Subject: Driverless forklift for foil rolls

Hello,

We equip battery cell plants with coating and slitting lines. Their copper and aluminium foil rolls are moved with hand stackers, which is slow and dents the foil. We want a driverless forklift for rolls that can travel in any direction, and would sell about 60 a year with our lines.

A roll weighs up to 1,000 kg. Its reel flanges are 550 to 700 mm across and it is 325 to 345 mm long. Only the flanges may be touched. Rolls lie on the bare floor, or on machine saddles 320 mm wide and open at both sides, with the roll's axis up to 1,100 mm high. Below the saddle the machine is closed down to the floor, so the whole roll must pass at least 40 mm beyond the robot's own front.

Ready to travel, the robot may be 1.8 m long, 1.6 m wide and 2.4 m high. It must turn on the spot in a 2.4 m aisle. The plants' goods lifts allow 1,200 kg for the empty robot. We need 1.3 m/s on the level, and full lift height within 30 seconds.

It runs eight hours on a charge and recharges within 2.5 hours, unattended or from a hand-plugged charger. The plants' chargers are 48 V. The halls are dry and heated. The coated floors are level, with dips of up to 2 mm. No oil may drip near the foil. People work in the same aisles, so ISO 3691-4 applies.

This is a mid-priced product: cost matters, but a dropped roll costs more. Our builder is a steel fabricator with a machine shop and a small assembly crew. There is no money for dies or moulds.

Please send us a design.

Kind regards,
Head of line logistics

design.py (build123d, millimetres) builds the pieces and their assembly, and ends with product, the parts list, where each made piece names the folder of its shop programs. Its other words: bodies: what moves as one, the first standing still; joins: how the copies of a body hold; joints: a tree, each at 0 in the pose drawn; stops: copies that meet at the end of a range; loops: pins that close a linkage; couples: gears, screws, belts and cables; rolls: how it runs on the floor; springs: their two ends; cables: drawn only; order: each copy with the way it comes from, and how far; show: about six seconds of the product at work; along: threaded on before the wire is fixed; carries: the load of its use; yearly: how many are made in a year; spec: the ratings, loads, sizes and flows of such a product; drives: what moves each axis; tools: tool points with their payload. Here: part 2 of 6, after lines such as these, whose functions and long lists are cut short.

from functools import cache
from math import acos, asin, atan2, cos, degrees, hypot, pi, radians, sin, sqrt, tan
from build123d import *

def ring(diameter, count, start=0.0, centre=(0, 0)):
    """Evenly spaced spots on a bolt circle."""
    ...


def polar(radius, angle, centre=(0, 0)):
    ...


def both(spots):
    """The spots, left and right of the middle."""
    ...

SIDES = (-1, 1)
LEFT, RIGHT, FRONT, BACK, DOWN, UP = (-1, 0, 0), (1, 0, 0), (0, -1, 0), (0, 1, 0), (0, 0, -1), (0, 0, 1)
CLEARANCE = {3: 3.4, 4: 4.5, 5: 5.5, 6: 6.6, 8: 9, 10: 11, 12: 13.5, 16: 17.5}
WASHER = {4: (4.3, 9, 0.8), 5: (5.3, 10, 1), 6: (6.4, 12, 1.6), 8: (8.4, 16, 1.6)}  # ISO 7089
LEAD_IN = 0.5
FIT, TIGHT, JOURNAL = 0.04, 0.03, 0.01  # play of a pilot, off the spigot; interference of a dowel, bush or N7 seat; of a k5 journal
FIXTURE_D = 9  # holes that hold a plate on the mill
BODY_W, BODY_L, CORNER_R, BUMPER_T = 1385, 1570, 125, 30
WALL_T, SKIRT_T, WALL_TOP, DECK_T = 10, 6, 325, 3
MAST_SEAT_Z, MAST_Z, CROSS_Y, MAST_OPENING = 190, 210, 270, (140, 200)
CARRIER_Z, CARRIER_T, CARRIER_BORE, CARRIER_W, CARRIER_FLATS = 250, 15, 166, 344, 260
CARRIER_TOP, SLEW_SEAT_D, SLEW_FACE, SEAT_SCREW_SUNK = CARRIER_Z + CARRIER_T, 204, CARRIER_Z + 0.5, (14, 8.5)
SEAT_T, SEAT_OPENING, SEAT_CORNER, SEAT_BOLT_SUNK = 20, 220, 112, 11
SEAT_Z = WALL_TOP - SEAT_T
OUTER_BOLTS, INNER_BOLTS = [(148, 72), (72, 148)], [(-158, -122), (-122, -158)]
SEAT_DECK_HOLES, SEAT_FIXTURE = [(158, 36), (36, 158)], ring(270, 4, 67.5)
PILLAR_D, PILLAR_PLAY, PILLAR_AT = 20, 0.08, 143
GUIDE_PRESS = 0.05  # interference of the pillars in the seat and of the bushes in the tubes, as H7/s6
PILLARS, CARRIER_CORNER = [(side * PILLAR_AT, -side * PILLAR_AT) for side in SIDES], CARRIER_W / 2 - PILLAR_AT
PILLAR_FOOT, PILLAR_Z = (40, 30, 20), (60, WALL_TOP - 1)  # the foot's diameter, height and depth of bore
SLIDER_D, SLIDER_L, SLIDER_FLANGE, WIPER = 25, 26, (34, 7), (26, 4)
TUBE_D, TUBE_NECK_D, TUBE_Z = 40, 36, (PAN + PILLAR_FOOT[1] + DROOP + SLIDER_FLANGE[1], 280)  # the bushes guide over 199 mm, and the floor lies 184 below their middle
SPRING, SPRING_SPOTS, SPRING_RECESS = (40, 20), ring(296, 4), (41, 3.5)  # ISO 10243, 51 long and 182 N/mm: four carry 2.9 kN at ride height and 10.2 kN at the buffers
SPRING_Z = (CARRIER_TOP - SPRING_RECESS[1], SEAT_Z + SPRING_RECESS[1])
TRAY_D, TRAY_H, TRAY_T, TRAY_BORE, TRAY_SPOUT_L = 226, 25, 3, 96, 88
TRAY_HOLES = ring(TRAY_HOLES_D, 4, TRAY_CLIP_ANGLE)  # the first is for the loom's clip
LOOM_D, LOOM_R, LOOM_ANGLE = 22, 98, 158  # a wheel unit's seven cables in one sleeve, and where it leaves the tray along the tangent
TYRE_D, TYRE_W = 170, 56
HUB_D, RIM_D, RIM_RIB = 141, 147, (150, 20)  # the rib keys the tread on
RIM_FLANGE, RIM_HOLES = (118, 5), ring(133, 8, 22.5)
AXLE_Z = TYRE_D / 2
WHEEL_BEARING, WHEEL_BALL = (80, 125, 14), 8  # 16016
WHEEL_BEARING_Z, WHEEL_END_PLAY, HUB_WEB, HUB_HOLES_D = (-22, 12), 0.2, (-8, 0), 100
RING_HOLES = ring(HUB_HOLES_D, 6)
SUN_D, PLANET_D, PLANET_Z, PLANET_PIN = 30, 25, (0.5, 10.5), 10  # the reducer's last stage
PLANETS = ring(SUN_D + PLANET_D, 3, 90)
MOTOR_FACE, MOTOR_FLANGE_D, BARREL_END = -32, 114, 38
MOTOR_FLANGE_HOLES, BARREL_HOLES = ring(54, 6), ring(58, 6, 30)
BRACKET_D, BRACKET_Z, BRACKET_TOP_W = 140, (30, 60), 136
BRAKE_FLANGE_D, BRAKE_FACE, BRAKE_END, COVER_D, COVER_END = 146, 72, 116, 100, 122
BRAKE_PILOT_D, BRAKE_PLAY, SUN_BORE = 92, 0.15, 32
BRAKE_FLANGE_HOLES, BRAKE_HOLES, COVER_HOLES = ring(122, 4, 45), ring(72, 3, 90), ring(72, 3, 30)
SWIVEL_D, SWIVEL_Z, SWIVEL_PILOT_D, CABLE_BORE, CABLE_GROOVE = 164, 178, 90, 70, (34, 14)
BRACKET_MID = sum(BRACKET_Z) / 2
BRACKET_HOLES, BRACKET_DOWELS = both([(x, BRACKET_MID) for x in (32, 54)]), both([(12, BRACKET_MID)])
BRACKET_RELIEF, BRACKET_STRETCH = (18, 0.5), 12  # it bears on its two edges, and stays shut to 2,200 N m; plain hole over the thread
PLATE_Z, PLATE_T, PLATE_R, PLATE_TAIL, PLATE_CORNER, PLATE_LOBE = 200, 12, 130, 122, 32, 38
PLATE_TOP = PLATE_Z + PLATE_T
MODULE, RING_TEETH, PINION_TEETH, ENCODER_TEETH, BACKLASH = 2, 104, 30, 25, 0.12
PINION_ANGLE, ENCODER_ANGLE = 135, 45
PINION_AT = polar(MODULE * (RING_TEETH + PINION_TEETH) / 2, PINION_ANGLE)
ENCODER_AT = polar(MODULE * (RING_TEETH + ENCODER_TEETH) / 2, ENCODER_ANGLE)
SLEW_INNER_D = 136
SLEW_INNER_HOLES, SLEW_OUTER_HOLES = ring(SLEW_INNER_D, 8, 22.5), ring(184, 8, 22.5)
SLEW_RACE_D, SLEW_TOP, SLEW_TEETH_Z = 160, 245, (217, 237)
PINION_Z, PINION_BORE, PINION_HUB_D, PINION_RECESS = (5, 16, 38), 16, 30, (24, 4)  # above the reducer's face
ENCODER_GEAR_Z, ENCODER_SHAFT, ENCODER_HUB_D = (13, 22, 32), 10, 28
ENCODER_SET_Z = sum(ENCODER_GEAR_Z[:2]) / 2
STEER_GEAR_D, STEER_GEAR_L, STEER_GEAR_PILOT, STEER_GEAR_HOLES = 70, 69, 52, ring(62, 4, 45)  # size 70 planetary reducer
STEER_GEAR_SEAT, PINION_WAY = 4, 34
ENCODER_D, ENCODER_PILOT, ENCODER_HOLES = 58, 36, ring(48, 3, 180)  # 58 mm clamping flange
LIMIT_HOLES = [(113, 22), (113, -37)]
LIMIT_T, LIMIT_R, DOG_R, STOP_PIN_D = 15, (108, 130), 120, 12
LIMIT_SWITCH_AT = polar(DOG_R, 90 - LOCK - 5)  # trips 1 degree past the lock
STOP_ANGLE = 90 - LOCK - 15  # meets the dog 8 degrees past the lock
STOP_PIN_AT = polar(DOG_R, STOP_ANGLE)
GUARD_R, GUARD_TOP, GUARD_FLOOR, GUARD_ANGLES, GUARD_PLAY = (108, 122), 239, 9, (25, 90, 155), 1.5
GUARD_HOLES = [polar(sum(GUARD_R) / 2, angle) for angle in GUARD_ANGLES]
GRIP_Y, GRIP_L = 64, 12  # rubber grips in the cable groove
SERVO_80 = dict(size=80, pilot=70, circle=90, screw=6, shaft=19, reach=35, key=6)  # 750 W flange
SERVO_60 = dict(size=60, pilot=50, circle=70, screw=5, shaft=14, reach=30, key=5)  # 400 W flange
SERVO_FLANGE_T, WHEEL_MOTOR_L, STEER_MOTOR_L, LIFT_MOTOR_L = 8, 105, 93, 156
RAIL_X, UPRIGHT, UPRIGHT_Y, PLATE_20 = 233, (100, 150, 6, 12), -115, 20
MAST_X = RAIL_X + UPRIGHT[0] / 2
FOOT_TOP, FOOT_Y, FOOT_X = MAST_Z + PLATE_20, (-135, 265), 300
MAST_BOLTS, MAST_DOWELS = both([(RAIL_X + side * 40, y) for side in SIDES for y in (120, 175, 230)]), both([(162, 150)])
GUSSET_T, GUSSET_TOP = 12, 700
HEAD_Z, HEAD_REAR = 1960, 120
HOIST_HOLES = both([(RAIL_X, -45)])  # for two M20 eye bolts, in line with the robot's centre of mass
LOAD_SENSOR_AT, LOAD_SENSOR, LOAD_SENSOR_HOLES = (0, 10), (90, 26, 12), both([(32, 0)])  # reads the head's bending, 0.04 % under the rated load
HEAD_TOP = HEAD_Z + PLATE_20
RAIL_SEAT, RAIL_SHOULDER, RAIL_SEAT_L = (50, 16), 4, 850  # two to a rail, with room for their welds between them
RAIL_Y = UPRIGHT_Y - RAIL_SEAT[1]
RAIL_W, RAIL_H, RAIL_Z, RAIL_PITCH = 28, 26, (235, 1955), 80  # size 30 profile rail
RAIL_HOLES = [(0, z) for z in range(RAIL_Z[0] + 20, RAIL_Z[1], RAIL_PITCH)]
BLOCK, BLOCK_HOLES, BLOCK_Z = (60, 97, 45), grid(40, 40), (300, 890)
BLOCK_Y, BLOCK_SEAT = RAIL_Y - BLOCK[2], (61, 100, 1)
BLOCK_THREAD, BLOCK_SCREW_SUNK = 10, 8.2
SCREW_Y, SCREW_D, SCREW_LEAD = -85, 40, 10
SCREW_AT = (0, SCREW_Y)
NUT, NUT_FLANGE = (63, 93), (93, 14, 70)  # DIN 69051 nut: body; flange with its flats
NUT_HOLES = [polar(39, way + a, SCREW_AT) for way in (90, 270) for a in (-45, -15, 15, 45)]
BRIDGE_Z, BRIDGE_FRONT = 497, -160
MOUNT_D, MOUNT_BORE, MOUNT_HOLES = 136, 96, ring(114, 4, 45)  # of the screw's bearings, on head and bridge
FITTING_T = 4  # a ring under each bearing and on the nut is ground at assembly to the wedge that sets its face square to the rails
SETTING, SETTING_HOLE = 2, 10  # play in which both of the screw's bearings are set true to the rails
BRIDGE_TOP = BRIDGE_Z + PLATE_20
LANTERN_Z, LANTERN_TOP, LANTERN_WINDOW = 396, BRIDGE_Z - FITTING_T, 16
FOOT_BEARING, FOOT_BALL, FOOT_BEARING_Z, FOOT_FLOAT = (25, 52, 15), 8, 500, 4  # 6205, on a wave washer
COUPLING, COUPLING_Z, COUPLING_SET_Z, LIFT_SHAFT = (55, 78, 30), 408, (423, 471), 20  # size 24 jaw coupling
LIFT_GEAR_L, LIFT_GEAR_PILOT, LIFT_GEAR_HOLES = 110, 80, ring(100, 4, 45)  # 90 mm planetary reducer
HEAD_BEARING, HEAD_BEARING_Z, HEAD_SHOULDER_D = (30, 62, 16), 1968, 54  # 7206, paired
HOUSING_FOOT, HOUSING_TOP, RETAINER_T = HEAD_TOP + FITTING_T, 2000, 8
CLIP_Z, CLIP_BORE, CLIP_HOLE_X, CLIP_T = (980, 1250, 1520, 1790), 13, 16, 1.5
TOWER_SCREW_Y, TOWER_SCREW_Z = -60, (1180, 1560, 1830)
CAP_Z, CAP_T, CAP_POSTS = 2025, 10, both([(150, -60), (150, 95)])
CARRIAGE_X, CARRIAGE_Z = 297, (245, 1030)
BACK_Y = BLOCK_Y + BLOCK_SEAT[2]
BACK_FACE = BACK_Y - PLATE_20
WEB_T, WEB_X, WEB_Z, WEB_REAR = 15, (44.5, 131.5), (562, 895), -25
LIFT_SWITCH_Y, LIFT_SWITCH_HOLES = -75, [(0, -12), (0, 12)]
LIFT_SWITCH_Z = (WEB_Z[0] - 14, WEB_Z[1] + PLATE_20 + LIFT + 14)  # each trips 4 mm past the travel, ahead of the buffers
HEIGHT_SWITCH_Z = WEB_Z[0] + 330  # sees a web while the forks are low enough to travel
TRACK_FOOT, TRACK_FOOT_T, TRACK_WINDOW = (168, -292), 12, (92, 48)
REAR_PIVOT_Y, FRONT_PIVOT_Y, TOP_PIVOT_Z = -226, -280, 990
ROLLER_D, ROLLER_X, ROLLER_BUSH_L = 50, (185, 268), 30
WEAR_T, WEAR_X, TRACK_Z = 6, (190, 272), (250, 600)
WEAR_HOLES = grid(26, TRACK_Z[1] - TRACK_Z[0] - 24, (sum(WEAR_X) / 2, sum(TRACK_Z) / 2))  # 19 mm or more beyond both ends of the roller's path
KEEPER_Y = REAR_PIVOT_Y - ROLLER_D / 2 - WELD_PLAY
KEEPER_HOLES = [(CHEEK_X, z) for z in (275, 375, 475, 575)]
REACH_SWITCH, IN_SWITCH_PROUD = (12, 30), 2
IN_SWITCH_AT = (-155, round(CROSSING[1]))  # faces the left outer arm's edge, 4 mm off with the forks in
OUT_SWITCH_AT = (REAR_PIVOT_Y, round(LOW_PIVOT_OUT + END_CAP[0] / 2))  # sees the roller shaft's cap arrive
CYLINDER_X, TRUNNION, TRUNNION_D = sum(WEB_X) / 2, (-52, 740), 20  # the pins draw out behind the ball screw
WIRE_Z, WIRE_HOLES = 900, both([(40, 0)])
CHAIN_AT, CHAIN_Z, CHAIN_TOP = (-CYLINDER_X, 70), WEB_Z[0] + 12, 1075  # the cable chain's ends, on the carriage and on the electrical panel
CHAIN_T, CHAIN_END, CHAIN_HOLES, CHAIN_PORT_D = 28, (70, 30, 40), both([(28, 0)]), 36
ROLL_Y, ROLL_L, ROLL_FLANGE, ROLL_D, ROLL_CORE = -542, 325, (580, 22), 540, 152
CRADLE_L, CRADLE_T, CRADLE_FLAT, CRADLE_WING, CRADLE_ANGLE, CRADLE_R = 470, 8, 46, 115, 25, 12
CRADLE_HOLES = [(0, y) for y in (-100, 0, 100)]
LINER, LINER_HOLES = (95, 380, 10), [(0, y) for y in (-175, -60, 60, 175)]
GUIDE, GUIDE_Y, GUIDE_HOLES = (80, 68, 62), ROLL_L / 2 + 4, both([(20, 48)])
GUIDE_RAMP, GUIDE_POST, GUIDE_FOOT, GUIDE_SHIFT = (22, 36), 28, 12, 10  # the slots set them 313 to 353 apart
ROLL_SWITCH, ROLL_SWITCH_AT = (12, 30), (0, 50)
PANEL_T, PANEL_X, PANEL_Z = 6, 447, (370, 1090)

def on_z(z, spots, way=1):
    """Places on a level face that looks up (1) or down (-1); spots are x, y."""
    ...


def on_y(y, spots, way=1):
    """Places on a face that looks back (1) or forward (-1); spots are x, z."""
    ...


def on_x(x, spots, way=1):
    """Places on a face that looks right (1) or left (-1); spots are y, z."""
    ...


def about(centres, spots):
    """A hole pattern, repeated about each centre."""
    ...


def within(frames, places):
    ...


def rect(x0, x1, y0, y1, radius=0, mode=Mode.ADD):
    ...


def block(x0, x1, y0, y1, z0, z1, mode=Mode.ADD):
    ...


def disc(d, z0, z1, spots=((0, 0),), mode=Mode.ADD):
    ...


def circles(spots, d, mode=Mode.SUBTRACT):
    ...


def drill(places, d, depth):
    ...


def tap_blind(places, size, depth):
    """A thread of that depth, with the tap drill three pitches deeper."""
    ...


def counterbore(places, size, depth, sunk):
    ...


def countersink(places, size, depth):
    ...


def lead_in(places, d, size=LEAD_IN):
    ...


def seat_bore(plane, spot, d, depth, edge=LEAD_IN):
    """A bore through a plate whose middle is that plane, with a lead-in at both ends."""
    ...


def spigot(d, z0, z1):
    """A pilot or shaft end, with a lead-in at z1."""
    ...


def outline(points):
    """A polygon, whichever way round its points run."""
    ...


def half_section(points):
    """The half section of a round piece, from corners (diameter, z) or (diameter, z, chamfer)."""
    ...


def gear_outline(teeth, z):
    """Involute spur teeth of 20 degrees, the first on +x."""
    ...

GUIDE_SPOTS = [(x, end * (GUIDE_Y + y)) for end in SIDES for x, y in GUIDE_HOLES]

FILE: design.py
def make_guide_tube():
    """Both are welded into the carrier up to their shoulders, and then reamed in one jig. The room between the bushes is packed with grease."""
    with BuildPart() as tube:
        revolve(half_section([(0, TUBE_Z[0]), (TUBE_D, TUBE_Z[0]), (TUBE_D, CARRIER_Z), (TUBE_NECK_D, CARRIER_Z), (TUBE_NECK_D, TUBE_Z[1]), (0, TUBE_Z[1])]))
        seat_bore(Plane.XY.offset(sum(TUBE_Z) / 2), (0, 0), SLIDER_D, TUBE_Z[1] - TUBE_Z[0])
    return tube.part


def make_slider_bush():
    """z runs out of the tube; its flange holds the wiper."""
    (d, t), seat, floor = SLIDER_FLANGE, SLIDER_D + GUIDE_PRESS, SLIDER_FLANGE[1] - WIPER[1]
    with BuildPart() as bush:
        revolve(half_section([(PILLAR_D, -SLIDER_L, LEAD_IN), (seat, -SLIDER_L, LEAD_IN), (seat, 0), (d, 0), (d, t, LEAD_IN),
                              (WIPER[0], t, 0.3), (WIPER[0], floor), (PILLAR_D, floor, LEAD_IN)]))
    return bush.part


def make_wiper():
    with BuildPart() as wiper:
        revolve(half_section([(PILLAR_D - PILLAR_PLAY, 0, 1), (WIPER[0] + TIGHT, 0, 0.3), (WIPER[0] + TIGHT, WIPER[1]), (PILLAR_D - PILLAR_PLAY, WIPER[1], 1)]))
    return wiper.part


def make_pillar():
    """Its head keeps the bar's size, and is pressed into the wheel seat. z = 0 is its middle."""
    half, d, neck = (PILLAR_Z[1] - PILLAR_Z[0]) / 2, PILLAR_D - PILLAR_PLAY, SEAT_Z - sum(PILLAR_Z) / 2
    with BuildPart() as pillar:
        revolve(half_section([(0, -half), (d, -half, 1), (d, neck), (PILLAR_D, neck), (PILLAR_D, half, 1), (0, half)]))
    return pillar.part


def make_pillar_foot():
    """Reamed after welding. The carrier comes down on it when its wheel is off the floor."""
    d, height, depth = PILLAR_FOOT
    with BuildPart() as foot:
        disc(d, 0, height)
        drill(on_z(height, [(0, 0)]), PILLAR_D, depth)
        lead_in(on_z(height, [(0, 0)]), PILLAR_D, 1)
    return foot.part


def make_wheel_seat():
    """Bolted down on the two ledges of its bay, it takes the springs and the buffers."""
    with BuildPart() as seat:
        with BuildSketch(Plane.XY.offset(SEAT_Z)) as plan:
            Rectangle(CARRIER_W, CARRIER_W)
            *others, outer = plan.vertices().sort_by(Axis((0, 0, 0), (1, 1, 0)))
            fillet(others, CARRIER_CORNER)
            fillet(plan.vertices().sort_by_distance(outer)[0], SEAT_CORNER)
            circles([(0, 0)], SEAT_OPENING)
            circles(PILLARS, PILLAR_D - GUIDE_PRESS)
            circles(SEAT_FIXTURE, FIXTURE_D)
        extrude(amount=SEAT_T)
        lead_in(on_z(WALL_TOP, PILLARS), PILLAR_D - GUIDE_PRESS)
        counterbore(on_z(WALL_TOP, OUTER_BOLTS + INNER_BOLTS), 10, SEAT_T, SEAT_BOLT_SUNK)
        tap_blind(on_z(WALL_TOP, SEAT_DECK_HOLES), 5, 12)
        drill(on_z(SEAT_Z, SPRING_SPOTS, -1), *SPRING_RECESS)
    return seat.part


def make_wheel_spring():
    with BuildPart() as spring:
        disc(SPRING[0], 0, SPRING_Z[1] - SPRING_Z[0])
        disc(SPRING[1], 0, SPRING_Z[1] - SPRING_Z[0], mode=Mode.SUBTRACT)
    return spring.part


def tray_plan(inset, length):
    """The tray's round, that far inside its skin, and the spout that leaves it along the tangent."""
    with BuildSketch() as plan:
        Circle(TRAY_D / 2 - inset)
        with Locations(Rot(0, 0, LOOM_ANGLE)):
            rect(2 * LOOM_R - TRAY_D / 2 + inset, TRAY_D / 2 - inset, -length, 0)
        nose = plan.vertices().sort_by_distance(polar(TRAY_D / 2, LOOM_ANGLE - 45))[0]
        fillet(nose, TRAY_T if inset else 1)
    return plan.sketch


def make_cable_tray():
    """The loom's slack winds in and out on its smooth floor; its wall keeps it from the springs. A key reaches the slewing screws through two holes, and the wheel unit then drops out below."""
    with BuildPart() as tray:
        extrude(tray_plan(0, TRAY_SPOUT_L), TRAY_H)
        with BuildSketch():
            for x, y in TRAY_HOLES[1:]:
                SlotArc(Edge.make_line((0, 0), (x, y)), 16)
        extrude(amount=TRAY_T)
        extrude(Pos(0, 0, TRAY_T) * tray_plan(TRAY_T, TRAY_SPOUT_L + 1), TRAY_H, mode=Mode.SUBTRACT)
        disc(TRAY_BORE, 0, TRAY_T, mode=Mode.SUBTRACT)
        fillet(tray.edges().filter_by(GeomType.CIRCLE).filter_by(lambda edge: abs(edge.radius - TRAY_BORE / 2) < 0.01), 1.4)
        drill(on_z(TRAY_T, TRAY_HOLES[1:]), CLEARANCE[5], TRAY_T)
        drill(on_z(TRAY_T, ring(SLEW_INNER_D, 2, 90)), 10, TRAY_T)
    return tray.part


# ---- Roll fixture: a trough that centres the roll, and two ramps that set it lengthwise

WING = Pos(CRADLE_FLAT, 0, CRADLE_T + CRADLE_R) * Rot(0, -CRADLE_ANGLE, 0) * Pos(CRADLE_WING - LINER[0] / 2, 0, -CRADLE_R)
WINGS = [Rot(0, 0, turn) * WING for turn in (0, 180)]


def make_cradle():
    with BuildPart() as cradle:
        with BuildSketch(Plane.XZ) as section:
            with BuildLine():
                centre, radii = (CRADLE_FLAT, CRADLE_T + CRADLE_R), (CRADLE_R, CRADLE_R + CRADLE_T)
                ends = [polar(CRADLE_WING, CRADLE_ANGLE, polar(r, CRADLE_ANGLE - 90, centre)) for r in radii]
                for r, end in zip(radii, ends):
                    bend = CenterArc(centre, r, -90, CRADLE_ANGLE)
                    Line((0, centre[1] - r), bend @ 0)
                    Line(bend @ 1, end)
                Line(*ends)
                Line((0, 0), (0, CRADLE_T))
            make_face()
        extrude(amount=CRADLE_L / 2, both=True)
        mirror(about=Plane.YZ)
        drill(on_z(CRADLE_T, CRADLE_HOLES), CLEARANCE[10], CRADLE_T)
        drill(on_z(CRADLE_T, GUIDE_SPOTS), CLEARANCE[8], CRADLE_T)
        drill(on_z(CRADLE_T, [ROLL_SWITCH_AT]), CLEARANCE[12], CRADLE_T)
        drill(within(WINGS, on_z(0, LINER_HOLES)), 6, CRADLE_T)
    return cradle.part


def make_cradle_liner():
    with BuildPart() as liner:
        with BuildSketch():
            RectangleRounded(*LINER[:2], 6)
        extrude(amount=LINER[2])
        countersink(on_z(LINER[2], LINER_HOLES), 6, LINER[2])
    return liner.part


def make_roll_guide():
    w, t, h = GUIDE
    with BuildPart() as guide:
        with BuildSketch(Plane.YZ):
            outline([(0, 0), (t, 0), (t, GUIDE_FOOT), (GUIDE_POST, GUIDE_FOOT), (GUIDE_POST, h), (GUIDE_RAMP[0], h), (0, h - GUIDE_RAMP[1])])
        extrude(amount=w / 2, both=True)
        with BuildSketch():
            with Locations(*GUIDE_HOLES):
                SlotCenterToCenter(2 * GUIDE_SHIFT, CLEARANCE[8], rotation=90)
        extrude(amount=GUIDE_FOOT, mode=Mode.SUBTRACT)
    return guide.part


def make_roll():
    d, t = ROLL_FLANGE
    with BuildPart() as reel:
        revolve(half_section([(ROLL_CORE, -ROLL_L / 2), (d, -ROLL_L / 2), (d, t - ROLL_L / 2), (ROLL_CORE + 24, t - ROLL_L / 2),
                              (ROLL_CORE + 24, ROLL_L / 2 - t), (d, ROLL_L / 2 - t), (d, ROLL_L / 2), (ROLL_CORE, ROLL_L / 2)]))
    return reel.part


def make_wound_film():
    with BuildPart() as film:
        disc(ROLL_D, ROLL_FLANGE[1] - ROLL_L / 2, ROLL_L / 2 - ROLL_FLANGE[1])
        disc(ROLL_CORE + 24, -ROLL_L, ROLL_L, mode=Mode.SUBTRACT)
    return film.part


# ---- Bought drive parts, shaft along +z from the mounting face

GAP = 0.1  # between the fixed and the moving part of a bought unit


def servo_holes(frame):
    return ring(frame["circle"], 4, 45)


def key_seat(d, key, z0, z1, mode=Mode.ADD):
    """A DIN 6885 key on +x, or the way for it."""
    spare = 0.2 * (mode == Mode.SUBTRACT)
    block(0, d / 2 + 0.4 * key + spare, -key / 2, key / 2, z0, z1, mode)


def make_servo_case(frame, length):
    size, corner = frame["size"], frame["circle"] / sqrt(8) - frame["screw"] - 0.5
    with BuildPart() as case:
        with BuildSketch():
            RectangleRounded(size, size, size / 10)
            circles(servo_holes(frame), CLEARANCE[frame["screw"]])
        extrude(amount=-SERVO_FLANGE_T)
        with BuildSketch(Plane.XY.offset(-SERVO_FLANGE_T)):
            Rectangle(size, size)
            with GridLocations(size + 2 * corner, size + 2 * corner, 2, 2):
                RectangleRounded(size, size, 4, mode=Mode.SUBTRACT)
        extrude(amount=SERVO_FLANGE_T - length)
        chamfer(case.edges().group_by(Axis.Z)[0], 1.5)
        spigot(frame["pilot"] - FIT, 0, 3)
        block(-14, 14, size / 2, size / 2 + 12, 8 - length, 34 - length)  # keyed socket for power, encoder and brake
        disc(frame["shaft"] + 1 + GAP, 6 - length, 3, mode=Mode.SUBTRACT)
        disc(size / 2 + 1, 30 - length, -14, mode=Mode.SUBTRACT)
    return case.part


def make_servo_rotor(frame, length):
    with BuildPart() as rotor:
        disc(frame["shaft"] + 1, 6 + GAP - length, 3)
        disc(frame["size"] / 2, 30 + GAP - length, -14 - GAP)
        spigot(frame["shaft"], 3, frame["reach"])
        key_seat(frame["shaft"], frame["key"], frame["reach"] - 20, frame["reach"] - 2)
    return rotor.part


def make_reducer_case(frame, length, pilot):
    """Planetary reducer: output face at z = 0, the motor's flange at the far end."""
    size = frame["size"]
    with BuildPart() as case:
        disc(STEER_GEAR_D if frame is SERVO_60 else size, 20 - length, 0)
        with BuildSketch(Plane.XY.offset(-length)):
            RectangleRounded(size, size, size / 10)
        extrude(amount=20)
        if frame is SERVO_80:
            with BuildSketch():
                RectangleRounded(90, 90, 8)
                circles(LIFT_GEAR_HOLES, CLEARANCE[6])
            extrude(amount=-10)
        else:
            drill(on_z(0, STEER_GEAR_HOLES), 5, 12)
        spigot(pilot - FIT, 0, 3)
        drill(on_z(-length, servo_holes(frame), -1), frame["screw"], 14)
        disc(frame["pilot"], -length, 4 - length, mode=Mode.SUBTRACT)
        disc(size / 2 + GAP, 5 - length, -12, mode=Mode.SUBTRACT)
        disc(size / 2 - 4 + GAP, -length, 3, mode=Mode.SUBTRACT)
    return case.part


def make_reducer_input(frame):
    """Sun and clamping hub, from the motor's face."""
    with BuildPart() as sun:
        disc(frame["size"] / 2, 5 + GAP, frame["reach"] + 8)
        disc(frame["shaft"], 0, frame["reach"] + 1, mode=Mode.SUBTRACT)
        key_seat(frame["shaft"], frame["key"], 0, frame["reach"], Mode.SUBTRACT)
    return sun.part


def make_reducer_output(frame, length, shaft, reach):
    with BuildPart() as carrier:
        disc(frame["size"] / 2, frame["reach"] + 8 + GAP - length, -12 - GAP)
        disc(frame["size"] / 2 - 4, -13, 3)
        disc(shaft + 4, 3, 5)
        spigot(shaft, 5, reach)
        key_seat(shaft, frame["key"], 9, reach - 3)
        if frame is SERVO_60:
            disc(5, reach - 13, reach, mode=Mode.SUBTRACT)
    return carrier.part


def ball_row(land, width, ball, spare=0):
    low, high, over = (width - ball - spare) / 2, (width + ball + spare) / 2, land + ball
    return [(land, low), (over, low), (over, high), (land, high)] if ball else []


def make_inner_ring(bore, outside, width, ball=0):
    land = bore + 0.32 * (outside - bore)
    with BuildPart() as race:
        revolve(half_section([(bore, 0, LEAD_IN), (land, 0), *ball_row(land, width, ball), (land, width), (bore, width, LEAD_IN)]))
    return race.part


def make_outer_ring(bore, outside, width, ball=0):
    lip, land = bore + 0.32 * (outside - bore) + GAP, bore + 0.72 * (outside - bore)
    with BuildPart() as race:
        revolve(half_section([(lip, 0.3), (land, 0.3), (land, 0), (outside, 0, LEAD_IN), (outside, width, LEAD_IN), (land, width), (land, width - 0.3), (lip, width - 0.3),
                              *ball_row(lip, width, ball, GAP)[::-1]]))
    return race.part


# ---- Wheel unit

SHOULDER_D = 114  # where the hub and the reducer's ring bear on the outer races
RIM = [(RIM_D, -TYRE_W / 2), (RIM_D, -RIM_RIB[1] / 2), (RIM_RIB[0], -RIM_RIB[1] / 2), (RIM_RIB[0], RIM_RIB[1] / 2), (RIM_D, RIM_RIB[1] / 2), (RIM_D, TYRE_W / 2)]
HUB_FACE = RIM_FLANGE[1] - TYRE_W / 2


def make_wheel_hub():
    seat, outside, half = WHEEL_BEARING[1] - TIGHT, HUB_D - FIT, TYRE_W / 2
    with BuildPart() as hub:
        revolve(half_section([(seat, HUB_FACE, LEAD_IN), (outside, HUB_FACE, LEAD_IN), (outside, half, LEAD_IN), (seat, half, LEAD_IN), (seat, HUB_WEB[1]), (WHEEL_BEARING[0] + 4, HUB_WEB[1]),
                              (WHEEL_BEARING[0] + 4, HUB_WEB[0] + 1), (SHOULDER_D, HUB_WEB[0] + 1), (SHOULDER_D, HUB_WEB[0]), (seat, HUB_WEB[0])]))
        countersink(on_z(HUB_WEB[0] + 1, RING_HOLES, -1), 5, 7)
        tap_blind(on_z(HUB_FACE, RIM_HOLES, -1), 4, 13)
    return hub.part


def make_wheel_rim():
    """With the motor off, rim and tyre slide off the hub over the motor's flange; bearings and reducer stay shut."""
    bore, t = RIM_FLANGE
    with BuildPart() as rim:
        revolve(half_section([(bore, -TYRE_W / 2, LEAD_IN), *RIM, (HUB_D, TYRE_W / 2, LEAD_IN), (HUB_D, HUB_FACE), (bore, HUB_FACE)]))
        drill(on_z(HUB_FACE, RIM_HOLES), CLEARANCE[4], t)
    return rim.part


def make_tyre():
    """Polyurethane rubber (AU) of 95 Shore A, bonded to the blasted and primed rim. It is wound on in sheets, cured and ground to size, without a mould"""
    with BuildPart() as tyre:
        revolve(half_section([(TYRE_D, -TYRE_W / 2), (TYRE_D, TYRE_W / 2), *RIM[::-1]]))
        fillet(tyre.edges().filter_by(GeomType.CIRCLE).sort_by(SortBy.RADIUS)[-2:], 3)
    return tyre.part


FIRST_STAGE = (44, 13, 20)


def make_hub_barrel():
    """The hub reducer's fixed planet carrier, which is also the wheel's axle. The bearings' inner rings stand still, and slide on it (g6)."""
    back, bore, journal, pilot = WHEEL_BEARING_Z[0], SUN_D + GAP, WHEEL_BEARING[0] - 2 * JOURNAL, WHEEL_BEARING[0] - FIT
    with BuildPart() as barrel:
        revolve(half_section([(40, back, LEAD_IN), (journal, back, LEAD_IN), (journal, BRACKET_BOSS[1]), (pilot, BRACKET_BOSS[1]), (pilot, BARREL_END, LEAD_IN),
                              (bore, BARREL_END), (bore, back + 4), (40, back + 4)]))
        disc(FIRST_STAGE[0] + GAP, FIRST_STAGE[1] - GAP, FIRST_STAGE[2] + GAP, mode=Mode.SUBTRACT)
        disc(PLANET_D + 2, *PLANET_Z, PLANETS, Mode.SUBTRACT)
        disc(PLANET_PIN, *PLANET_Z, PLANETS)
        drill(on_z(WHEEL_BEARING_Z[0], MOTOR_FLANGE_HOLES, -1), 6, 16)
        drill(on_z(BARREL_END, BARREL_HOLES), 8, 16)
    return barrel.part


def make_hub_ring():
    bore, outside, top = WHEEL_BEARING[0] + GAP, WHEEL_BEARING[1] - 2 * FIT, WHEEL_BEARING_Z[1]
    with BuildPart() as gear:
        revolve(half_section([(bore, HUB_WEB[1]), (outside, HUB_WEB[1], 1), (outside, top), (SHOULDER_D, top), (SHOULDER_D, top - 1), (bore, top - 1)]))
        drill(on_z(top, RING_HOLES), 5, top)
    return gear.part


def make_hub_planet():
    with BuildPart() as planet:
        disc(PLANET_D - GAP, PLANET_Z[0] + GAP, PLANET_Z[1] - GAP)
        disc(PLANET_PIN + GAP, *PLANET_Z, mode=Mode.SUBTRACT)
    return planet.part


def make_hub_sun():
    """With the first stage, and the through shaft for the brake."""
    with BuildPart() as sun:
        disc(SUN_D, WHEEL_BEARING_Z[0] + 4, BARREL_END)
        disc(*FIRST_STAGE)
        spigot(14, BARREL_END, BRAKE_FACE + 22)
        key_seat(14, 5, BRAKE_FACE + 3, BRAKE_FACE + 20)
        disc(SERVO_80["shaft"], MOTOR_FACE, MOTOR_FACE + SERVO_80["reach"] + 1, mode=Mode.SUBTRACT)
        key_seat(SERVO_80["shaft"], SERVO_80["key"], MOTOR_FACE, MOTOR_FACE + SERVO_80["reach"], Mode.SUBTRACT)
    return sun.part


def make_motor_flange():
    back, pilot = WHEEL_BEARING_Z[0], SERVO_80["pilot"]
    with BuildPart() as flange:
        revolve(half_section([(pilot, MOTOR_FACE, LEAD_IN), (MOTOR_FLANGE_D, MOTOR_FACE, 1), (MOTOR_FLANGE_D, back - 1.5), (100, back - 1.5), (100, back),
                              (40 - FIT, back), (40 - FIT, back + 3, LEAD_IN), (SUN_BORE, back + 3), (SUN_BORE, MOTOR_FACE + 3.5), (pilot, MOTOR_FACE + 3.5)]))
        countersink(on_z(MOTOR_FACE + 3.5, MOTOR_FLANGE_HOLES, -1), 6, 6.5)
        drill(on_z(MOTOR_FACE, servo_holes(SERVO_80), -1), 6, back - MOTOR_FACE)
    return flange.part


BRACKET_BOSS = (94, WHEEL_BEARING_Z[1] + WHEEL_BEARING[2] + WHEEL_END_PLAY)


def make_wheel_bracket():
    """y runs up from the axle."""
    top = SWIVEL_Z - AXLE_Z
    with BuildPart() as bracket:
        with BuildSketch(Plane.XY.offset(BRACKET_Z[0])):
            with BuildLine():
                CenterArc((0, 0), BRACKET_D / 2, 180, 180)
                Polyline((BRACKET_D / 2, 0), (BRACKET_TOP_W / 2, top), (-BRACKET_TOP_W / 2, top), (-BRACKET_D / 2, 0))
            make_face()
        extrude(amount=BRACKET_Z[1] - BRACKET_Z[0])
        disc(*BRACKET_BOSS, BRACKET_Z[0])
        disc(WHEEL_BEARING[0], BRACKET_BOSS[1], BARREL_END, mode=Mode.SUBTRACT)
        lead_in(on_z(BRACKET_BOSS[1], [(0, 0)], -1), WHEEL_BEARING[0])
        disc(SUN_BORE, BARREL_END, BRACKET_Z[1], mode=Mode.SUBTRACT)
        disc(BRAKE_PILOT_D, BRACKET_Z[1] - 3, BRACKET_Z[1], mode=Mode.SUBTRACT)
        lead_in(on_z(BRACKET_Z[1], [(0, 0)]), BRAKE_PILOT_D)
        counterbore(on_z(BRACKET_Z[1] - 3, BARREL_HOLES), 8, 20, 9)
        tap_blind(on_z(BRACKET_Z[1], BRAKE_FLANGE_HOLES), 6, 14)
        block(-BRACKET_D, BRACKET_D, top - BRACKET_RELIEF[1], top, *[BRACKET_MID + side * BRACKET_RELIEF[0] / 2 for side in SIDES], Mode.SUBTRACT)
        drill(on_y(top, BRACKET_HOLES), CLEARANCE[12], BRACKET_STRETCH)
        tap_blind(on_y(top, BRACKET_HOLES), 12, BRACKET_STRETCH + 22)
        drill(on_y(top, BRACKET_DOWELS), 6 - TIGHT, 13)
    return bracket.part


def make_brake_flange():
    z0, pilot = BRACKET_Z[1], BRAKE_PILOT_D - BRAKE_PLAY
    with BuildPart() as flange:
        revolve(half_section([(SUN_BORE, z0 - 2.5), (pilot, z0 - 2.5, LEAD_IN), (pilot, z0), (BRAKE_FLANGE_D, z0, 1), (BRAKE_FLANGE_D, BRAKE_FACE - 1, 1),
                              (BRAKE_PILOT_D - 0.3, BRAKE_FACE - 1), (BRAKE_PILOT_D - 0.3, BRAKE_FACE + 2, LEAD_IN), (84.2, BRAKE_FACE + 2), (84.2, BRAKE_FACE), (SUN_BORE, BRAKE_FACE)]))
        counterbore(on_z(BRAKE_FACE - 1, BRAKE_FLANGE_HOLES), 6, 11, 6)
        drill(on_z(BRAKE_FACE, BRAKE_HOLES), 4, 15)
    return flange.part


def make_brake_body():
    with BuildPart() as body:
        disc(84, BRAKE_FACE, BRAKE_END)
        disc(28 + GAP, BRAKE_FACE, BRAKE_FACE + 25, mode=Mode.SUBTRACT)
        disc(61, BRAKE_FACE + 5, BRAKE_FACE + 11, mode=Mode.SUBTRACT)
        counterbore(on_z(BRAKE_END, BRAKE_HOLES), 4, BRAKE_END - BRAKE_FACE, 12)
        drill(on_z(BRAKE_END, COVER_HOLES), 4, 10)
    return body.part


def make_brake_disc():
    with BuildPart() as rotor:
        disc(28, BRAKE_FACE + 1, BRAKE_FACE + 21)
        disc(60, BRAKE_FACE + 5 + GAP, BRAKE_FACE + 11 - GAP)
        disc(14, BRAKE_FACE, BRAKE_END, mode=Mode.SUBTRACT)
        key_seat(14, 5, BRAKE_FACE, BRAKE_END, Mode.SUBTRACT)
    return rotor.part


BRAKE_LEAD_Z = 100


def make_brake_cover():
    with BuildPart() as cover:
        revolve(half_section([(BRAKE_PILOT_D, BRAKE_FACE - 0.8, LEAD_IN), (COVER_D, BRAKE_FACE - 0.8), (COVER_D, COVER_END, 2.5), (0, COVER_END), (0, BRAKE_END), (BRAKE_PILOT_D, BRAKE_END)]))
        countersink(on_z(COVER_END, COVER_HOLES), 4, COVER_END - BRAKE_END)
        drill(on_y(COVER_D / 2, [(0, BRAKE_LEAD_Z)]), 8, 6)  # cable way
    return cover.part


def make_swivel_flange():
    """Joins the bracket to the steer plate; the cables leave through its groove."""
    pilot = SWIVEL_PILOT_D - FIT
    with BuildPart() as flange:
        revolve(half_section([(CABLE_BORE, SWIVEL_Z, 1), (SWIVEL_D, SWIVEL_Z, 1), (SWIVEL_D, PLATE_Z, LEAD_IN), (pilot, PLATE_Z), (pilot, PLATE_Z + 4, LEAD_IN), (CABLE_BORE, PLATE_Z + 4, 1)]))
        block(-CABLE_GROOVE[0] / 2, CABLE_GROOVE[0] / 2, -SWIVEL_D, SWIVEL_D, PLATE_Z - CABLE_GROOVE[1], PLATE_TOP, Mode.SUBTRACT)
        drill(on_z(PLATE_Z, SLEW_INNER_HOLES), 8, PLATE_Z - SWIVEL_Z)
        counterbore(on_z(PLATE_Z, BRACKET_HOLES), 12, PLATE_Z - SWIVEL_Z, 13)
        drill(on_z(PLATE_Z, BRACKET_DOWELS), 6, PLATE_Z - SWIVEL_Z)
    return flange.part


STEER_GEAR = Location((*PINION_AT, PLATE_Z), PINION_ANGLE)
ENCODER = Location((*ENCODER_AT, PLATE_Z), ENCODER_ANGLE)
STEER_GEAR_SCREWS = within([STEER_GEAR], on_z(PLATE_T, STEER_GEAR_HOLES))
ENCODER_SCREWS = within([ENCODER], on_z(PLATE_T, ENCODER_HOLES))


def make_steer_plate():
    with BuildPart() as plate:
        with BuildSketch(Plane.XY.offset(PLATE_Z)) as plan:
            rect(-PLATE_R, PLATE_R, 0, PLATE_TAIL)
            fillet(plan.vertices().group_by(Axis.Y)[-1], PLATE_CORNER)
            with BuildLine():
                CenterArc((0, 0), PLATE_R, 180, 180)
                Line((PLATE_R, 0), (-PLATE_R, 0))
            make_face()
            circles([PINION_AT], 2 * PLATE_LOBE, Mode.ADD)
            circles([PINION_AT], PINION_WAY)
            circles(SLEW_INNER_HOLES, CLEARANCE[8])
            circles(both(LIMIT_HOLES), 5)
            circles(both([LIMIT_SWITCH_AT]), CLEARANCE[8])
        extrude(amount=PLATE_T)
        for spot, d in (((0, 0), SWIVEL_PILOT_D), (ENCODER_AT, ENCODER_PILOT)):
            seat_bore(Plane.XY.offset(PLATE_Z + PLATE_T / 2), spot, d, PLATE_T)
        drill(on_z(PLATE_Z, [PINION_AT], -1), STEER_GEAR_PILOT, STEER_GEAR_SEAT)
        lead_in(on_z(PLATE_Z, [PINION_AT], -1), STEER_GEAR_PILOT)
        counterbore(STEER_GEAR_SCREWS, 5, PLATE_T, 6)
        counterbore(ENCODER_SCREWS, 4, PLATE_T, 6)
        tap_blind(on_z(PLATE_TOP, GUARD_HOLES), 4, 7.5)
    return plate.part

def make_slew_inner():
    with BuildPart() as race:
        revolve(half_section([(CABLE_BORE, PLATE_TOP - 4), (SWIVEL_PILOT_D - FIT, PLATE_TOP - 4, LEAD_IN), (SWIVEL_PILOT_D - FIT, PLATE_TOP), (SLEW_RACE_D, PLATE_TOP),
                              (SLEW_RACE_D, 225), (SLEW_RACE_D + 10, 230), (SLEW_RACE_D, 235), (SLEW_RACE_D, SLEW_TOP), (CABLE_BORE, SLEW_TOP, 1)]))
        counterbore(on_z(SLEW_TOP, SLEW_INNER_HOLES), 8, SLEW_TOP - PLATE_TOP, 9)
    return race.part


def make_slew_outer():
    race_d = SLEW_RACE_D + GAP
    with BuildPart() as race:
        extrude(gear_outline(RING_TEETH, SLEW_TEETH_Z[0]), SLEW_TEETH_Z[1] - SLEW_TEETH_Z[0], dir=UP)
        disc(200, SLEW_TEETH_Z[1], SLEW_FACE)
        spigot(CARRIER_BORE - FIT, SLEW_FACE, SLEW_FACE + 4)
        revolve(half_section([(0, PLATE_Z), (race_d, PLATE_Z), (race_d, 225), (race_d + 10, 230), (race_d, 235), (race_d, CARRIER_TOP), (0, CARRIER_TOP)]), mode=Mode.SUBTRACT)
        drill(on_z(SLEW_FACE, SLEW_OUTER_HOLES), 8, 18)
    return race.part


def make_cable_bush():
    """Lines the slewing ring's bore; its collar is caught between the ring and the swivel flange."""
    bore, outside, collar, foot = CABLE_BORE - 8, CABLE_BORE - 0.4, SWIVEL_PILOT_D - 2, PLATE_Z + 4
    with BuildPart() as bush:
        revolve(half_section([(bore, foot, 2), (collar, foot, LEAD_IN), (collar, foot + 3.6), (outside, foot + 3.6), (outside, SLEW_TOP + 6, 1), (bore, SLEW_TOP + 6, 2)]))
    return bush.part


def make_cable_grip(lanes):
    """The steer plate squeezes it by 2 mm onto its cables."""
    w, h = CABLE_GROOVE
    with BuildPart() as grip:
        block(-w / 2, w / 2, -GRIP_L / 2, GRIP_L / 2, -h / 2, h / 2 + 2)
        for d, x in lanes:
            drill(on_y(GRIP_L / 2, [(x, 0)]), d, GRIP_L)
    return grip.part


def make_gear_guard():
    """Walls in the pinion and the encoder's gear, up to 11 mm under the wheel carrier, and hugs the ring on both sides of each nip."""
    pinion, gear = (MODULE * (teeth + 2) + 2 * GUARD_PLAY for teeth in (PINION_TEETH, ENCODER_TEETH))
    with BuildPart() as guard:
        with BuildSketch(Plane.XY.offset(PLATE_TOP)):
            SlotArc(Edge.make_circle(sum(GUARD_R) / 2, start_angle=GUARD_ANGLES[0], end_angle=GUARD_ANGLES[-1]), GUARD_R[1] - GUARD_R[0] - 0.2)
            circles([PINION_AT], 2 * PLATE_LOBE, Mode.ADD)
            circles([ENCODER_AT], gear + 5, Mode.ADD)
            circles([PINION_AT], pinion)
            circles([(0, 0)], 2 * GUARD_R[0])
            circles(GUARD_HOLES, CLEARANCE[4])
        extrude(amount=GUARD_TOP - PLATE_TOP)
        disc(gear, PLATE_TOP, PLATE_Z + ENCODER_GEAR_Z[2] + GUARD_PLAY, [ENCODER_AT], Mode.SUBTRACT)
        disc(WASHER[4][1] + 1, PLATE_TOP + GUARD_FLOOR, GUARD_TOP, GUARD_HOLES, Mode.SUBTRACT)
    return guard.part


def make_pinion():
    z0, z1, z2 = PINION_Z
    with BuildPart() as pinion:
        extrude(gear_outline(PINION_TEETH, z1), z2 - z1, dir=UP)
        disc(PINION_HUB_D, z0, z1)
        disc(PINION_BORE, z0, z2, mode=Mode.SUBTRACT)
        lead_in(on_z(z0, [(0, 0)], -1), PINION_BORE)
        disc(PINION_RECESS[0], z2 - PINION_RECESS[1], z2, mode=Mode.SUBTRACT)
        key_seat(PINION_BORE, SERVO_60["key"], z0, z2, Mode.SUBTRACT)
    return pinion.part


def make_encoder_case():
    with BuildPart() as case:
        revolve(half_section([(0, -60), (ENCODER_D, -60, 2), (ENCODER_D, 0), (ENCODER_PILOT - FIT, 0), (ENCODER_PILOT - FIT, 10, LEAD_IN),
                              (ENCODER_SHAFT + GAP, 10), (ENCODER_SHAFT + GAP, -20), (0, -20)]))
        drill(on_z(0, ENCODER_HOLES), 4, 9)
    return case.part


def make_encoder_shaft():
    with BuildPart() as shaft:
        spigot(ENCODER_SHAFT, GAP - 20, 30)
        block(ENCODER_SHAFT / 2 - 1, ENCODER_SHAFT, -5, 5, 12, 30, Mode.SUBTRACT)
    return shaft.part


def make_encoder_gear():
    z0, z1, z2 = ENCODER_GEAR_Z
    with BuildPart() as gear:
        extrude(gear_outline(ENCODER_TEETH, z1), z2 - z1, dir=UP)
        disc(ENCODER_HUB_D, z0, z1)
        disc(ENCODER_SHAFT, z0, z2, mode=Mode.SUBTRACT)
        lead_in(on_z(z0, [(0, 0)], -1), ENCODER_SHAFT)
        drill(on_x(ENCODER_HUB_D / 2, [(0, ENCODER_SET_Z)]), 4, ENCODER_HUB_D / 2)
    return gear.part


def make_limit_plate():
    """Carries a limit switch and a stop pin; turned over, it serves the other side."""
    with BuildPart() as plate:
        with BuildSketch():
            SlotArc(Edge.make_circle(sum(LIMIT_R) / 2, start_angle=STOP_ANGLE - 1, end_angle=11), LIMIT_R[1] - LIMIT_R[0])
            circles(LIMIT_HOLES, CLEARANCE[5])
            circles([LIMIT_SWITCH_AT], 8)
            circles([STOP_PIN_AT], STOP_PIN_D - TIGHT)
        extrude(amount=LIMIT_T / 2, both=True)
    return plate.part


def make_proximity_switch(d, length):  # threaded all along, sensing face at z = 0
    with BuildPart() as switch:
        disc(d, -length, 0)
    return switch.part


def make_lead_bush():
    with BuildPart() as bush:
        revolve(half_section([(5, -4), (8.2, -4, LEAD_IN), (8.2, 0), (12, 0), (12, 3, 1), (5, 3)]))
    return bush.part


# ---- Mast


def make_mast_foot():
    with BuildPart() as foot:
        with BuildSketch(Plane.XY.offset(MAST_Z)):
            rect(-FOOT_X, FOOT_X, *FOOT_Y, 10)
            rect(-MAST_OPENING[0], MAST_OPENING[0], -BODY_L, MAST_OPENING[1], 30, Mode.SUBTRACT)
            circles(MAST_BOLTS, CLEARANCE[12])
            circles(MAST_DOWELS, 12)
        extrude(amount=PLATE_20)
    return foot.part


LIFT_SWITCH_SPOTS = about([(LIFT_SWITCH_Y, z) for z in LIFT_SWITCH_Z], LIFT_SWITCH_HOLES)
HEIGHT_SWITCH_SPOTS = about([(LIFT_SWITCH_Y, HEIGHT_SWITCH_Z)], LIFT_SWITCH_HOLES)


def make_upright():
    """Drilled on both flanks, so that one piece serves left and right."""
    w, depth, wall, radius = UPRIGHT
    with BuildPart() as tube:
        with BuildSketch(Plane.XY.offset(FOOT_TOP)):
            rect(-w / 2, w / 2, UPRIGHT_Y, UPRIGHT_Y + depth, radius)
            rect(wall - w / 2, w / 2 - wall, UPRIGHT_Y + wall, UPRIGHT_Y + depth - wall, radius - wall, Mode.SUBTRACT)
        extrude(amount=HEAD_Z - FOOT_TOP)
        for side in SIDES:
            drill(on_x(side * w / 2, [(TOWER_SCREW_Y, z) for z in TOWER_SCREW_Z], side), 5, wall)
        drill(on_x(w / 2, LIFT_SWITCH_SPOTS) + on_x(-w / 2, HEIGHT_SWITCH_SPOTS, -1), 5, wall)
        drill(on_y(UPRIGHT_Y + depth, [(CLIP_HOLE_X, z) for z in CLIP_Z]), 5, wall)
    return tube.part


def make_cable_clip(bore, hole_x):
    """z stands off what carries it, y runs along the cables."""
    middle = CLIP_T + bore / 2
    with BuildPart() as clip:
        with BuildSketch(Plane.XZ):
            rect(0, hole_x + 6, 0, CLIP_T)
            circles([(0, middle)], 2 * middle, Mode.ADD)
            circles([(0, middle)], bore)
        extrude(amount=6, both=True)
        drill(on_z(CLIP_T, [(hole_x, 0)]), CLEARANCE[5], CLIP_T)
    return clip.part


def make_mast_gusset():
    back = UPRIGHT_Y + UPRIGHT[1]
    with BuildPart() as gusset:
        with BuildSketch(Plane.YZ):
            outline([(back + 12, FOOT_TOP), (FOOT_Y[1] - 12, FOOT_TOP), (FOOT_Y[1] - 12, FOOT_TOP + 25), (back + 25, GUSSET_TOP), (back, GUSSET_TOP), (back, FOOT_TOP + 12)])
        extrude(amount=GUSSET_T / 2, both=True)
    return gusset.part


def make_rail_seat():
    """Welded on and rough milled; then all four seats and their shoulders are ground in one clamping. Turned over, it is a left one."""
    half = RAIL_SEAT[0] / 2
    with BuildPart() as seat:
        with BuildSketch(Plane.XY.offset(FOOT_TOP)):
            rect(-half, half, RAIL_Y, UPRIGHT_Y)
            rect(RAIL_W / 2, half, RAIL_Y - RAIL_SHOULDER, RAIL_Y)
        extrude(amount=RAIL_SEAT_L)
        drill(on_y(RAIL_Y, RAIL_HOLES[:len(RAIL_HOLES) // 2], -1), 8, RAIL_SEAT[1])
    return seat.part


BUFFER_SPOTS = both([(WEB_X[1] - 15, SCREW_Y)])


def make_mast_bridge():
    inside = RAIL_X - UPRIGHT[0] / 2
    with BuildPart() as bridge:
        with BuildSketch(Plane.XY.offset(BRIDGE_Z)):
            outline([(-inside, UPRIGHT_Y + UPRIGHT[1]), (-inside, UPRIGHT_Y), (-80, BRIDGE_FRONT), (80, BRIDGE_FRONT), (inside, UPRIGHT_Y), (inside, UPRIGHT_Y + UPRIGHT[1])])
            circles(about([SCREW_AT], MOUNT_HOLES), SETTING_HOLE)
            circles(BUFFER_SPOTS, 8)
        extrude(amount=PLATE_20)
        disc(MOUNT_BORE, BRIDGE_Z, BRIDGE_TOP, [SCREW_AT], Mode.SUBTRACT)
        lead_in(on_z(BRIDGE_Z, [SCREW_AT], -1), MOUNT_BORE)
    return bridge.part


def make_mast_head():
    with BuildPart() as head:
        with BuildSketch(Plane.XY.offset(HEAD_Z)):
            half = [(80, BRIDGE_FRONT), (150, RAIL_Y), (MAST_X, RAIL_Y), (MAST_X, UPRIGHT_Y + UPRIGHT[1] + 15), (180, HEAD_REAR)]
            outline(half + [(-x, y) for x, y in half[::-1]])
            circles(about([SCREW_AT], MOUNT_HOLES) + CAP_POSTS, 8)
            circles(HOIST_HOLES, 20)
        extrude(amount=PLATE_20)
        disc(MOUNT_BORE, HEAD_Z, HEAD_TOP, [SCREW_AT], Mode.SUBTRACT)
        lead_in(on_z(HEAD_TOP, [SCREW_AT]), MOUNT_BORE)
        tap_blind(on_z(HEAD_TOP, about([LOAD_SENSOR_AT], LOAD_SENSOR_HOLES)), 6, 12)
    return head.part


RAIL_WAIST = (RAIL_W / 2 - 4, 10, 19)


def rail_section(spare):
    w, (waist, low, high) = RAIL_W / 2 + spare, RAIL_WAIST
    half = [(w - 1, 0), (w, 1), (w, low - 3), (waist + spare, low), (waist + spare, high - 3), (w, high), (w, RAIL_H + spare)]
    with BuildSketch() as section:
        outline([(x, RAIL_Y - y) for x, y in half] + [(-x, RAIL_Y - y) for x, y in half[::-1]])
    return section.sketch


def make_rail():
    with BuildPart() as rail:
        extrude(Pos(0, 0, RAIL_Z[0]) * rail_section(0), RAIL_Z[1] - RAIL_Z[0], dir=UP)
        drill(on_y(RAIL_Y - RAIL_H, RAIL_HOLES, -1), CLEARANCE[8], RAIL_H)
        drill(on_y(RAIL_Y - RAIL_H, RAIL_HOLES, -1), 14, 12)
    return rail.part


def make_guide_block():
    w, length, _ = BLOCK
    with BuildPart() as guide:
        block(-w / 2, w / 2, BLOCK_Y, RAIL_Y - 6, 13 - length / 2, length / 2 - 13)
        block(1 - w / 2, w / 2 - 1, BLOCK_Y + 1.5, RAIL_Y - 6, -length / 2, length / 2)
        extrude(rail_section(GAP / 2), length, both=True, mode=Mode.SUBTRACT)
        drill(on_y(BLOCK_Y, BLOCK_HOLES, -1), 8, BLOCK_THREAD)
    return guide.part


SCREW_TOP = HOUSING_TOP + 20


def make_ball_screw():
    low, shoulder = COUPLING_Z + COUPLING[1] - COUPLING[2], FOOT_BEARING_Z + FOOT_BEARING[2]
    foot, head = FOOT_BEARING[0] + JOURNAL, HEAD_BEARING[0] + JOURNAL
    with BuildPart() as screw:
        revolve(half_section([(0, low), (LIFT_SHAFT, low, 1), (LIFT_SHAFT, FOOT_BEARING_Z - 8), (foot, FOOT_BEARING_Z - 8, 1), (foot, shoulder),
                              (32, shoulder), (32, shoulder + 10), (SCREW_D, shoulder + 10, 1), (SCREW_D, HEAD_BEARING_Z, 1), (head, HEAD_BEARING_Z),
                              (head, HOUSING_TOP - 1), (HEAD_BEARING[0], HOUSING_TOP - 1), (HEAD_BEARING[0], SCREW_TOP, 1), (0, SCREW_TOP)]))
        key_seat(LIFT_SHAFT, 6, low + 3, low + 28)
    return screw.part


def nut_flange():
    d, _, flats = NUT_FLANGE
    with BuildSketch() as flange:
        Circle(d / 2)
        Rectangle(flats, d, mode=Mode.INTERSECT)
        circles(about([(0, -SCREW_Y)], NUT_HOLES), CLEARANCE[8])
    return flange.sketch


def make_ball_nut():
    with BuildPart() as nut:
        extrude(nut_flange(), -NUT_FLANGE[1])
        disc(NUT[0], -NUT[1], 0)
        disc(NUT[0] - 5, -NUT[1] - 30, 0)  # safety nut
        disc(SCREW_D + GAP, -2 * NUT[1], 0, mode=Mode.SUBTRACT)
    return nut.part


def make_nut_ring():
    with BuildPart() as fitting:
        extrude(nut_flange(), FITTING_T)
        disc(SCREW_D + 6, 0, FITTING_T, mode=Mode.SUBTRACT)
    return fitting.part


def make_mount_ring(bore, t):
    """A fitting ring, or the head bearings' retainer."""
    with BuildPart() as plate:
        with BuildSketch():
            Circle(MOUNT_D / 2)
            circles([(0, 0)], bore)
            circles(MOUNT_HOLES, SETTING_HOLE)
        extrude(amount=t)
    return plate.part


def make_bearing_housing():
    pilot, top = MOUNT_BORE - SETTING, HOUSING_TOP - 0.2
    with BuildPart() as housing:
        revolve(half_section([(HEAD_SHOULDER_D, HEAD_Z + 1), (pilot, HEAD_Z + 1, 1), (pilot, HOUSING_FOOT), (MOUNT_D, HOUSING_FOOT, LEAD_IN), (MOUNT_D, top, LEAD_IN),
                              (HEAD_BEARING[1], top, LEAD_IN), (HEAD_BEARING[1], HEAD_BEARING_Z), (HEAD_SHOULDER_D, HEAD_BEARING_Z)]))
        drill(on_z(top, MOUNT_HOLES), SETTING_HOLE, top - HOUSING_FOOT)
    return housing.part


def make_load_sensor():
    length, width, height = LOAD_SENSOR
    with BuildPart() as sensor:
        with BuildSketch():
            RectangleRounded(length, width, 3)
            circles(LOAD_SENSOR_HOLES, CLEARANCE[6])
        extrude(amount=height)
        block(22 - length / 2, length / 2 - 22, -width, width, 0, 1, Mode.SUBTRACT)
    return sensor.part


def make_locknut():
    with BuildPart() as nut:
        revolve(half_section([(HEAD_BEARING[0], 0), (39, 0), (39, 1), (48, 1), (48, 18, 1), (HEAD_BEARING[0], 18)]))
        with PolarLocations(24, 4):
            Box(4, 5, 40, mode=Mode.SUBTRACT)
    return nut.part


def make_lantern():
    """Carries the reducer and the screw's foot bearing, which floats in its seat; the coupling turns inside."""
    pilot, floor, room = MOUNT_BORE - SETTING, FOOT_BEARING_Z - FOOT_FLOAT, FOOT_BEARING_Z - 10
    with BuildPart() as lantern:
        revolve(half_section([(LIFT_GEAR_PILOT, LANTERN_Z, LEAD_IN), (MOUNT_D, LANTERN_Z, 1), (MOUNT_D, LANTERN_TOP, 1), (pilot, LANTERN_TOP), (pilot, BRIDGE_TOP, 1),
                              (FOOT_BEARING[1], BRIDGE_TOP, LEAD_IN), (FOOT_BEARING[1], floor), (45, floor), (45, room), (LIFT_GEAR_PILOT, room)]))
        tap_blind(on_z(LANTERN_TOP, MOUNT_HOLES), 8, 18)
        tap_blind(on_z(LANTERN_Z, LIFT_GEAR_HOLES, -1), 6, 14)
        drill(on_y(MOUNT_D / 2, [(0, z) for z in COUPLING_SET_Z]), LANTERN_WINDOW, 33)  # for the key to the coupling
    return lantern.part


def make_wave_washer():
    """Drawn as fitted; it stands 7 mm high when free."""
    t, reach = 0.5, FOOT_BEARING[1] / 2 - 0.5
    rise = FOOT_FLOAT - t
    with BuildPart() as washer:
        with BuildSketch(Plane.XZ):
            with BuildLine():
                low, high = (ThreePointArc((-reach, z + rise), (0, z), (reach, z + rise)) for z in (0, t))
                for end in (0, 1):
                    Line(low @ end, high @ end)
            make_face()
        extrude(amount=FOOT_BEARING[1], both=True)
        disc(2 * reach - 0.02, -1, FOOT_FLOAT + 1, mode=Mode.INTERSECT)
        disc(2 * reach - 7, -1, FOOT_FLOAT + 1, mode=Mode.SUBTRACT)
    return washer.part


COUPLING_HOLES = on_y(COUPLING[0] / 2, [(0, z - COUPLING_Z) for z in COUPLING_SET_Z])


def make_coupling():
    d, length, hub = COUPLING
    with BuildPart() as coupling:
        revolve(half_section([(LIFT_SHAFT, 0), (d, 0, 1), (d, hub), (d - 4, hub), (d - 4, length - hub), (d, length - hub), (d, length, 1), (LIFT_SHAFT, length)]))
        key_seat(LIFT_SHAFT, 6, 0, length, Mode.SUBTRACT)
        drill(COUPLING_HOLES, 6, d / 2)
    return coupling.part


def make_buffer(d, height):
    with BuildPart() as buffer:
        revolve(half_section([(0, -12), (8, -12), (8, 0), (d, 0), (d, height, 3), (0, height)]))
    return buffer.part


def make_lift_switch():
    with BuildPart() as switch:
        block(-20, 20, -20, 20, 0, 40)
        chamfer(switch.edges().group_by(Axis.Z)[-1], 2)
        counterbore(on_z(40, LIFT_SWITCH_HOLES), 5, 40, 26)
    return switch.part


# ---- Lift carriage

BLOCKS = both([(RAIL_X, z) for z in BLOCK_Z])
BLOCK_SPOTS = about(BLOCKS, BLOCK_HOLES)


def make_carriage_plate():
    with BuildPart() as plate:
        with BuildSketch(Plane.XZ.offset(-BACK_Y)):
            rect(-CARRIAGE_X, CARRIAGE_X, *CARRIAGE_Z)
            rect(-140, 140, 315, 510, 30, Mode.SUBTRACT)
            rect(-140, 140, 925, 1100, 30, Mode.SUBTRACT)
            for side in SIDES:
                rect(side * (CYLINDER_X - 28), side * (CYLINDER_X + 28), 630, 800, 20, Mode.SUBTRACT)  # cylinder on the right, cables on the left
                rect(side * 165, side * 255, 640, 820, 25, Mode.SUBTRACT)
            circles(both(WEAR_HOLES), 6)
            circles(about([(0, WIRE_Z)], WIRE_HOLES), 5)
            circles([IN_SWITCH_AT], REACH_SWITCH[0])
        extrude(amount=PLATE_20)
        with BuildSketch(Plane.XZ.offset(-BACK_Y)):  # the guide blocks' seats, milled after welding
            with Locations(*BLOCKS):
                RectangleRounded(*BLOCK_SEAT[:2], 11)
        extrude(amount=BLOCK_SEAT[2], mode=Mode.SUBTRACT)
        counterbore(on_y(BACK_FACE, BLOCK_SPOTS, -1), 8, PLATE_20, BLOCK_SCREW_SUNK)
    return plate.part


def make_carriage_web():
    with BuildPart() as web:
        with BuildSketch(Plane.YZ):
            rect(BACK_Y, WEB_REAR, *WEB_Z)
            circles([TRUNNION], TRUNNION_D)
        extrude(amount=WEB_T / 2, both=True)
    return web.part


def make_nut_shelf():
    with BuildPart() as shelf:
        with BuildSketch(Plane.XY.offset(WEB_Z[1])):
            rect(-WEB_X[1] - WEB_T / 2, WEB_X[1] + WEB_T / 2, BACK_Y, WEB_REAR + 10)
            circles([SCREW_AT], SCREW_D + 6)
            circles(NUT_HOLES + BUFFER_SPOTS, 8)
        extrude(amount=PLATE_20)
    return shelf.part


def make_cable_arm():
    half = (WEB_X[1] - WEB_X[0] - WEB_T) / 2
    with BuildPart() as arm:
        with BuildSketch():
            rect(-half, half, BACK_Y - CHAIN_AT[1], 0)
            RectangleRounded(2 * half, 2 * half, 10)
            circles([(0, 0)], CHAIN_PORT_D)
            circles(CHAIN_HOLES, CLEARANCE[5])
        extrude(amount=PANEL_T / 2, both=True)
    return arm.part


CHAIN_END_HOLES = on_z(0, CHAIN_HOLES) + on_y(CHAIN_END[1] / 2, about([(0, -CHAIN_END[2] / 2)], CHAIN_HOLES))


def make_chain_end():
    """The chain hangs from it. It is screwed on by its top or its back, and has the plugs there."""
    w, t, h = CHAIN_END
    with BuildPart() as bracket:
        with BuildSketch():
            RectangleRounded(w, t, 3)
        extrude(amount=-h)
        drill(CHAIN_END_HOLES, 5, 12)
    return bracket.part


def make_track_cheek():
    top = TOP_PIVOT_Z - 45
    with BuildPart() as cheek:
        with BuildSketch(Plane.YZ):
            outline([(BACK_FACE, CARRIAGE_Z[0]), (BACK_FACE, top), (BACK_FACE - 25, top), (BACK_FACE - 38, TRACK_Z[1] + 18), (KEEPER_Y, TRACK_Z[1]), (KEEPER_Y, CARRIAGE_Z[0])])
            circles([OUT_SWITCH_AT], REACH_SWITCH[0])
        extrude(amount=PLATE_20 / 2, both=True)
        tap_blind(on_y(KEEPER_Y, [(0, z) for _, z in KEEPER_HOLES], -1), 8, 15)
    return cheek.part


def make_track_foot():
    """Closes a track from below; the roller shows in its dirt window."""
    inner, front = TRACK_FOOT
    with BuildPart() as foot:
        with BuildSketch():
            outline([(inner, BACK_Y), (inner, front), (CARRIAGE_X - 20, front), (CARRIAGE_X, front + 8), (CARRIAGE_X, BACK_Y)])
            with Locations((sum(ROLLER_X) / 2, REAR_PIVOT_Y)):
                RectangleRounded(*TRACK_WINDOW, 6, mode=Mode.SUBTRACT)
        extrude(amount=TRACK_FOOT_T / 2, both=True)
    return foot.part
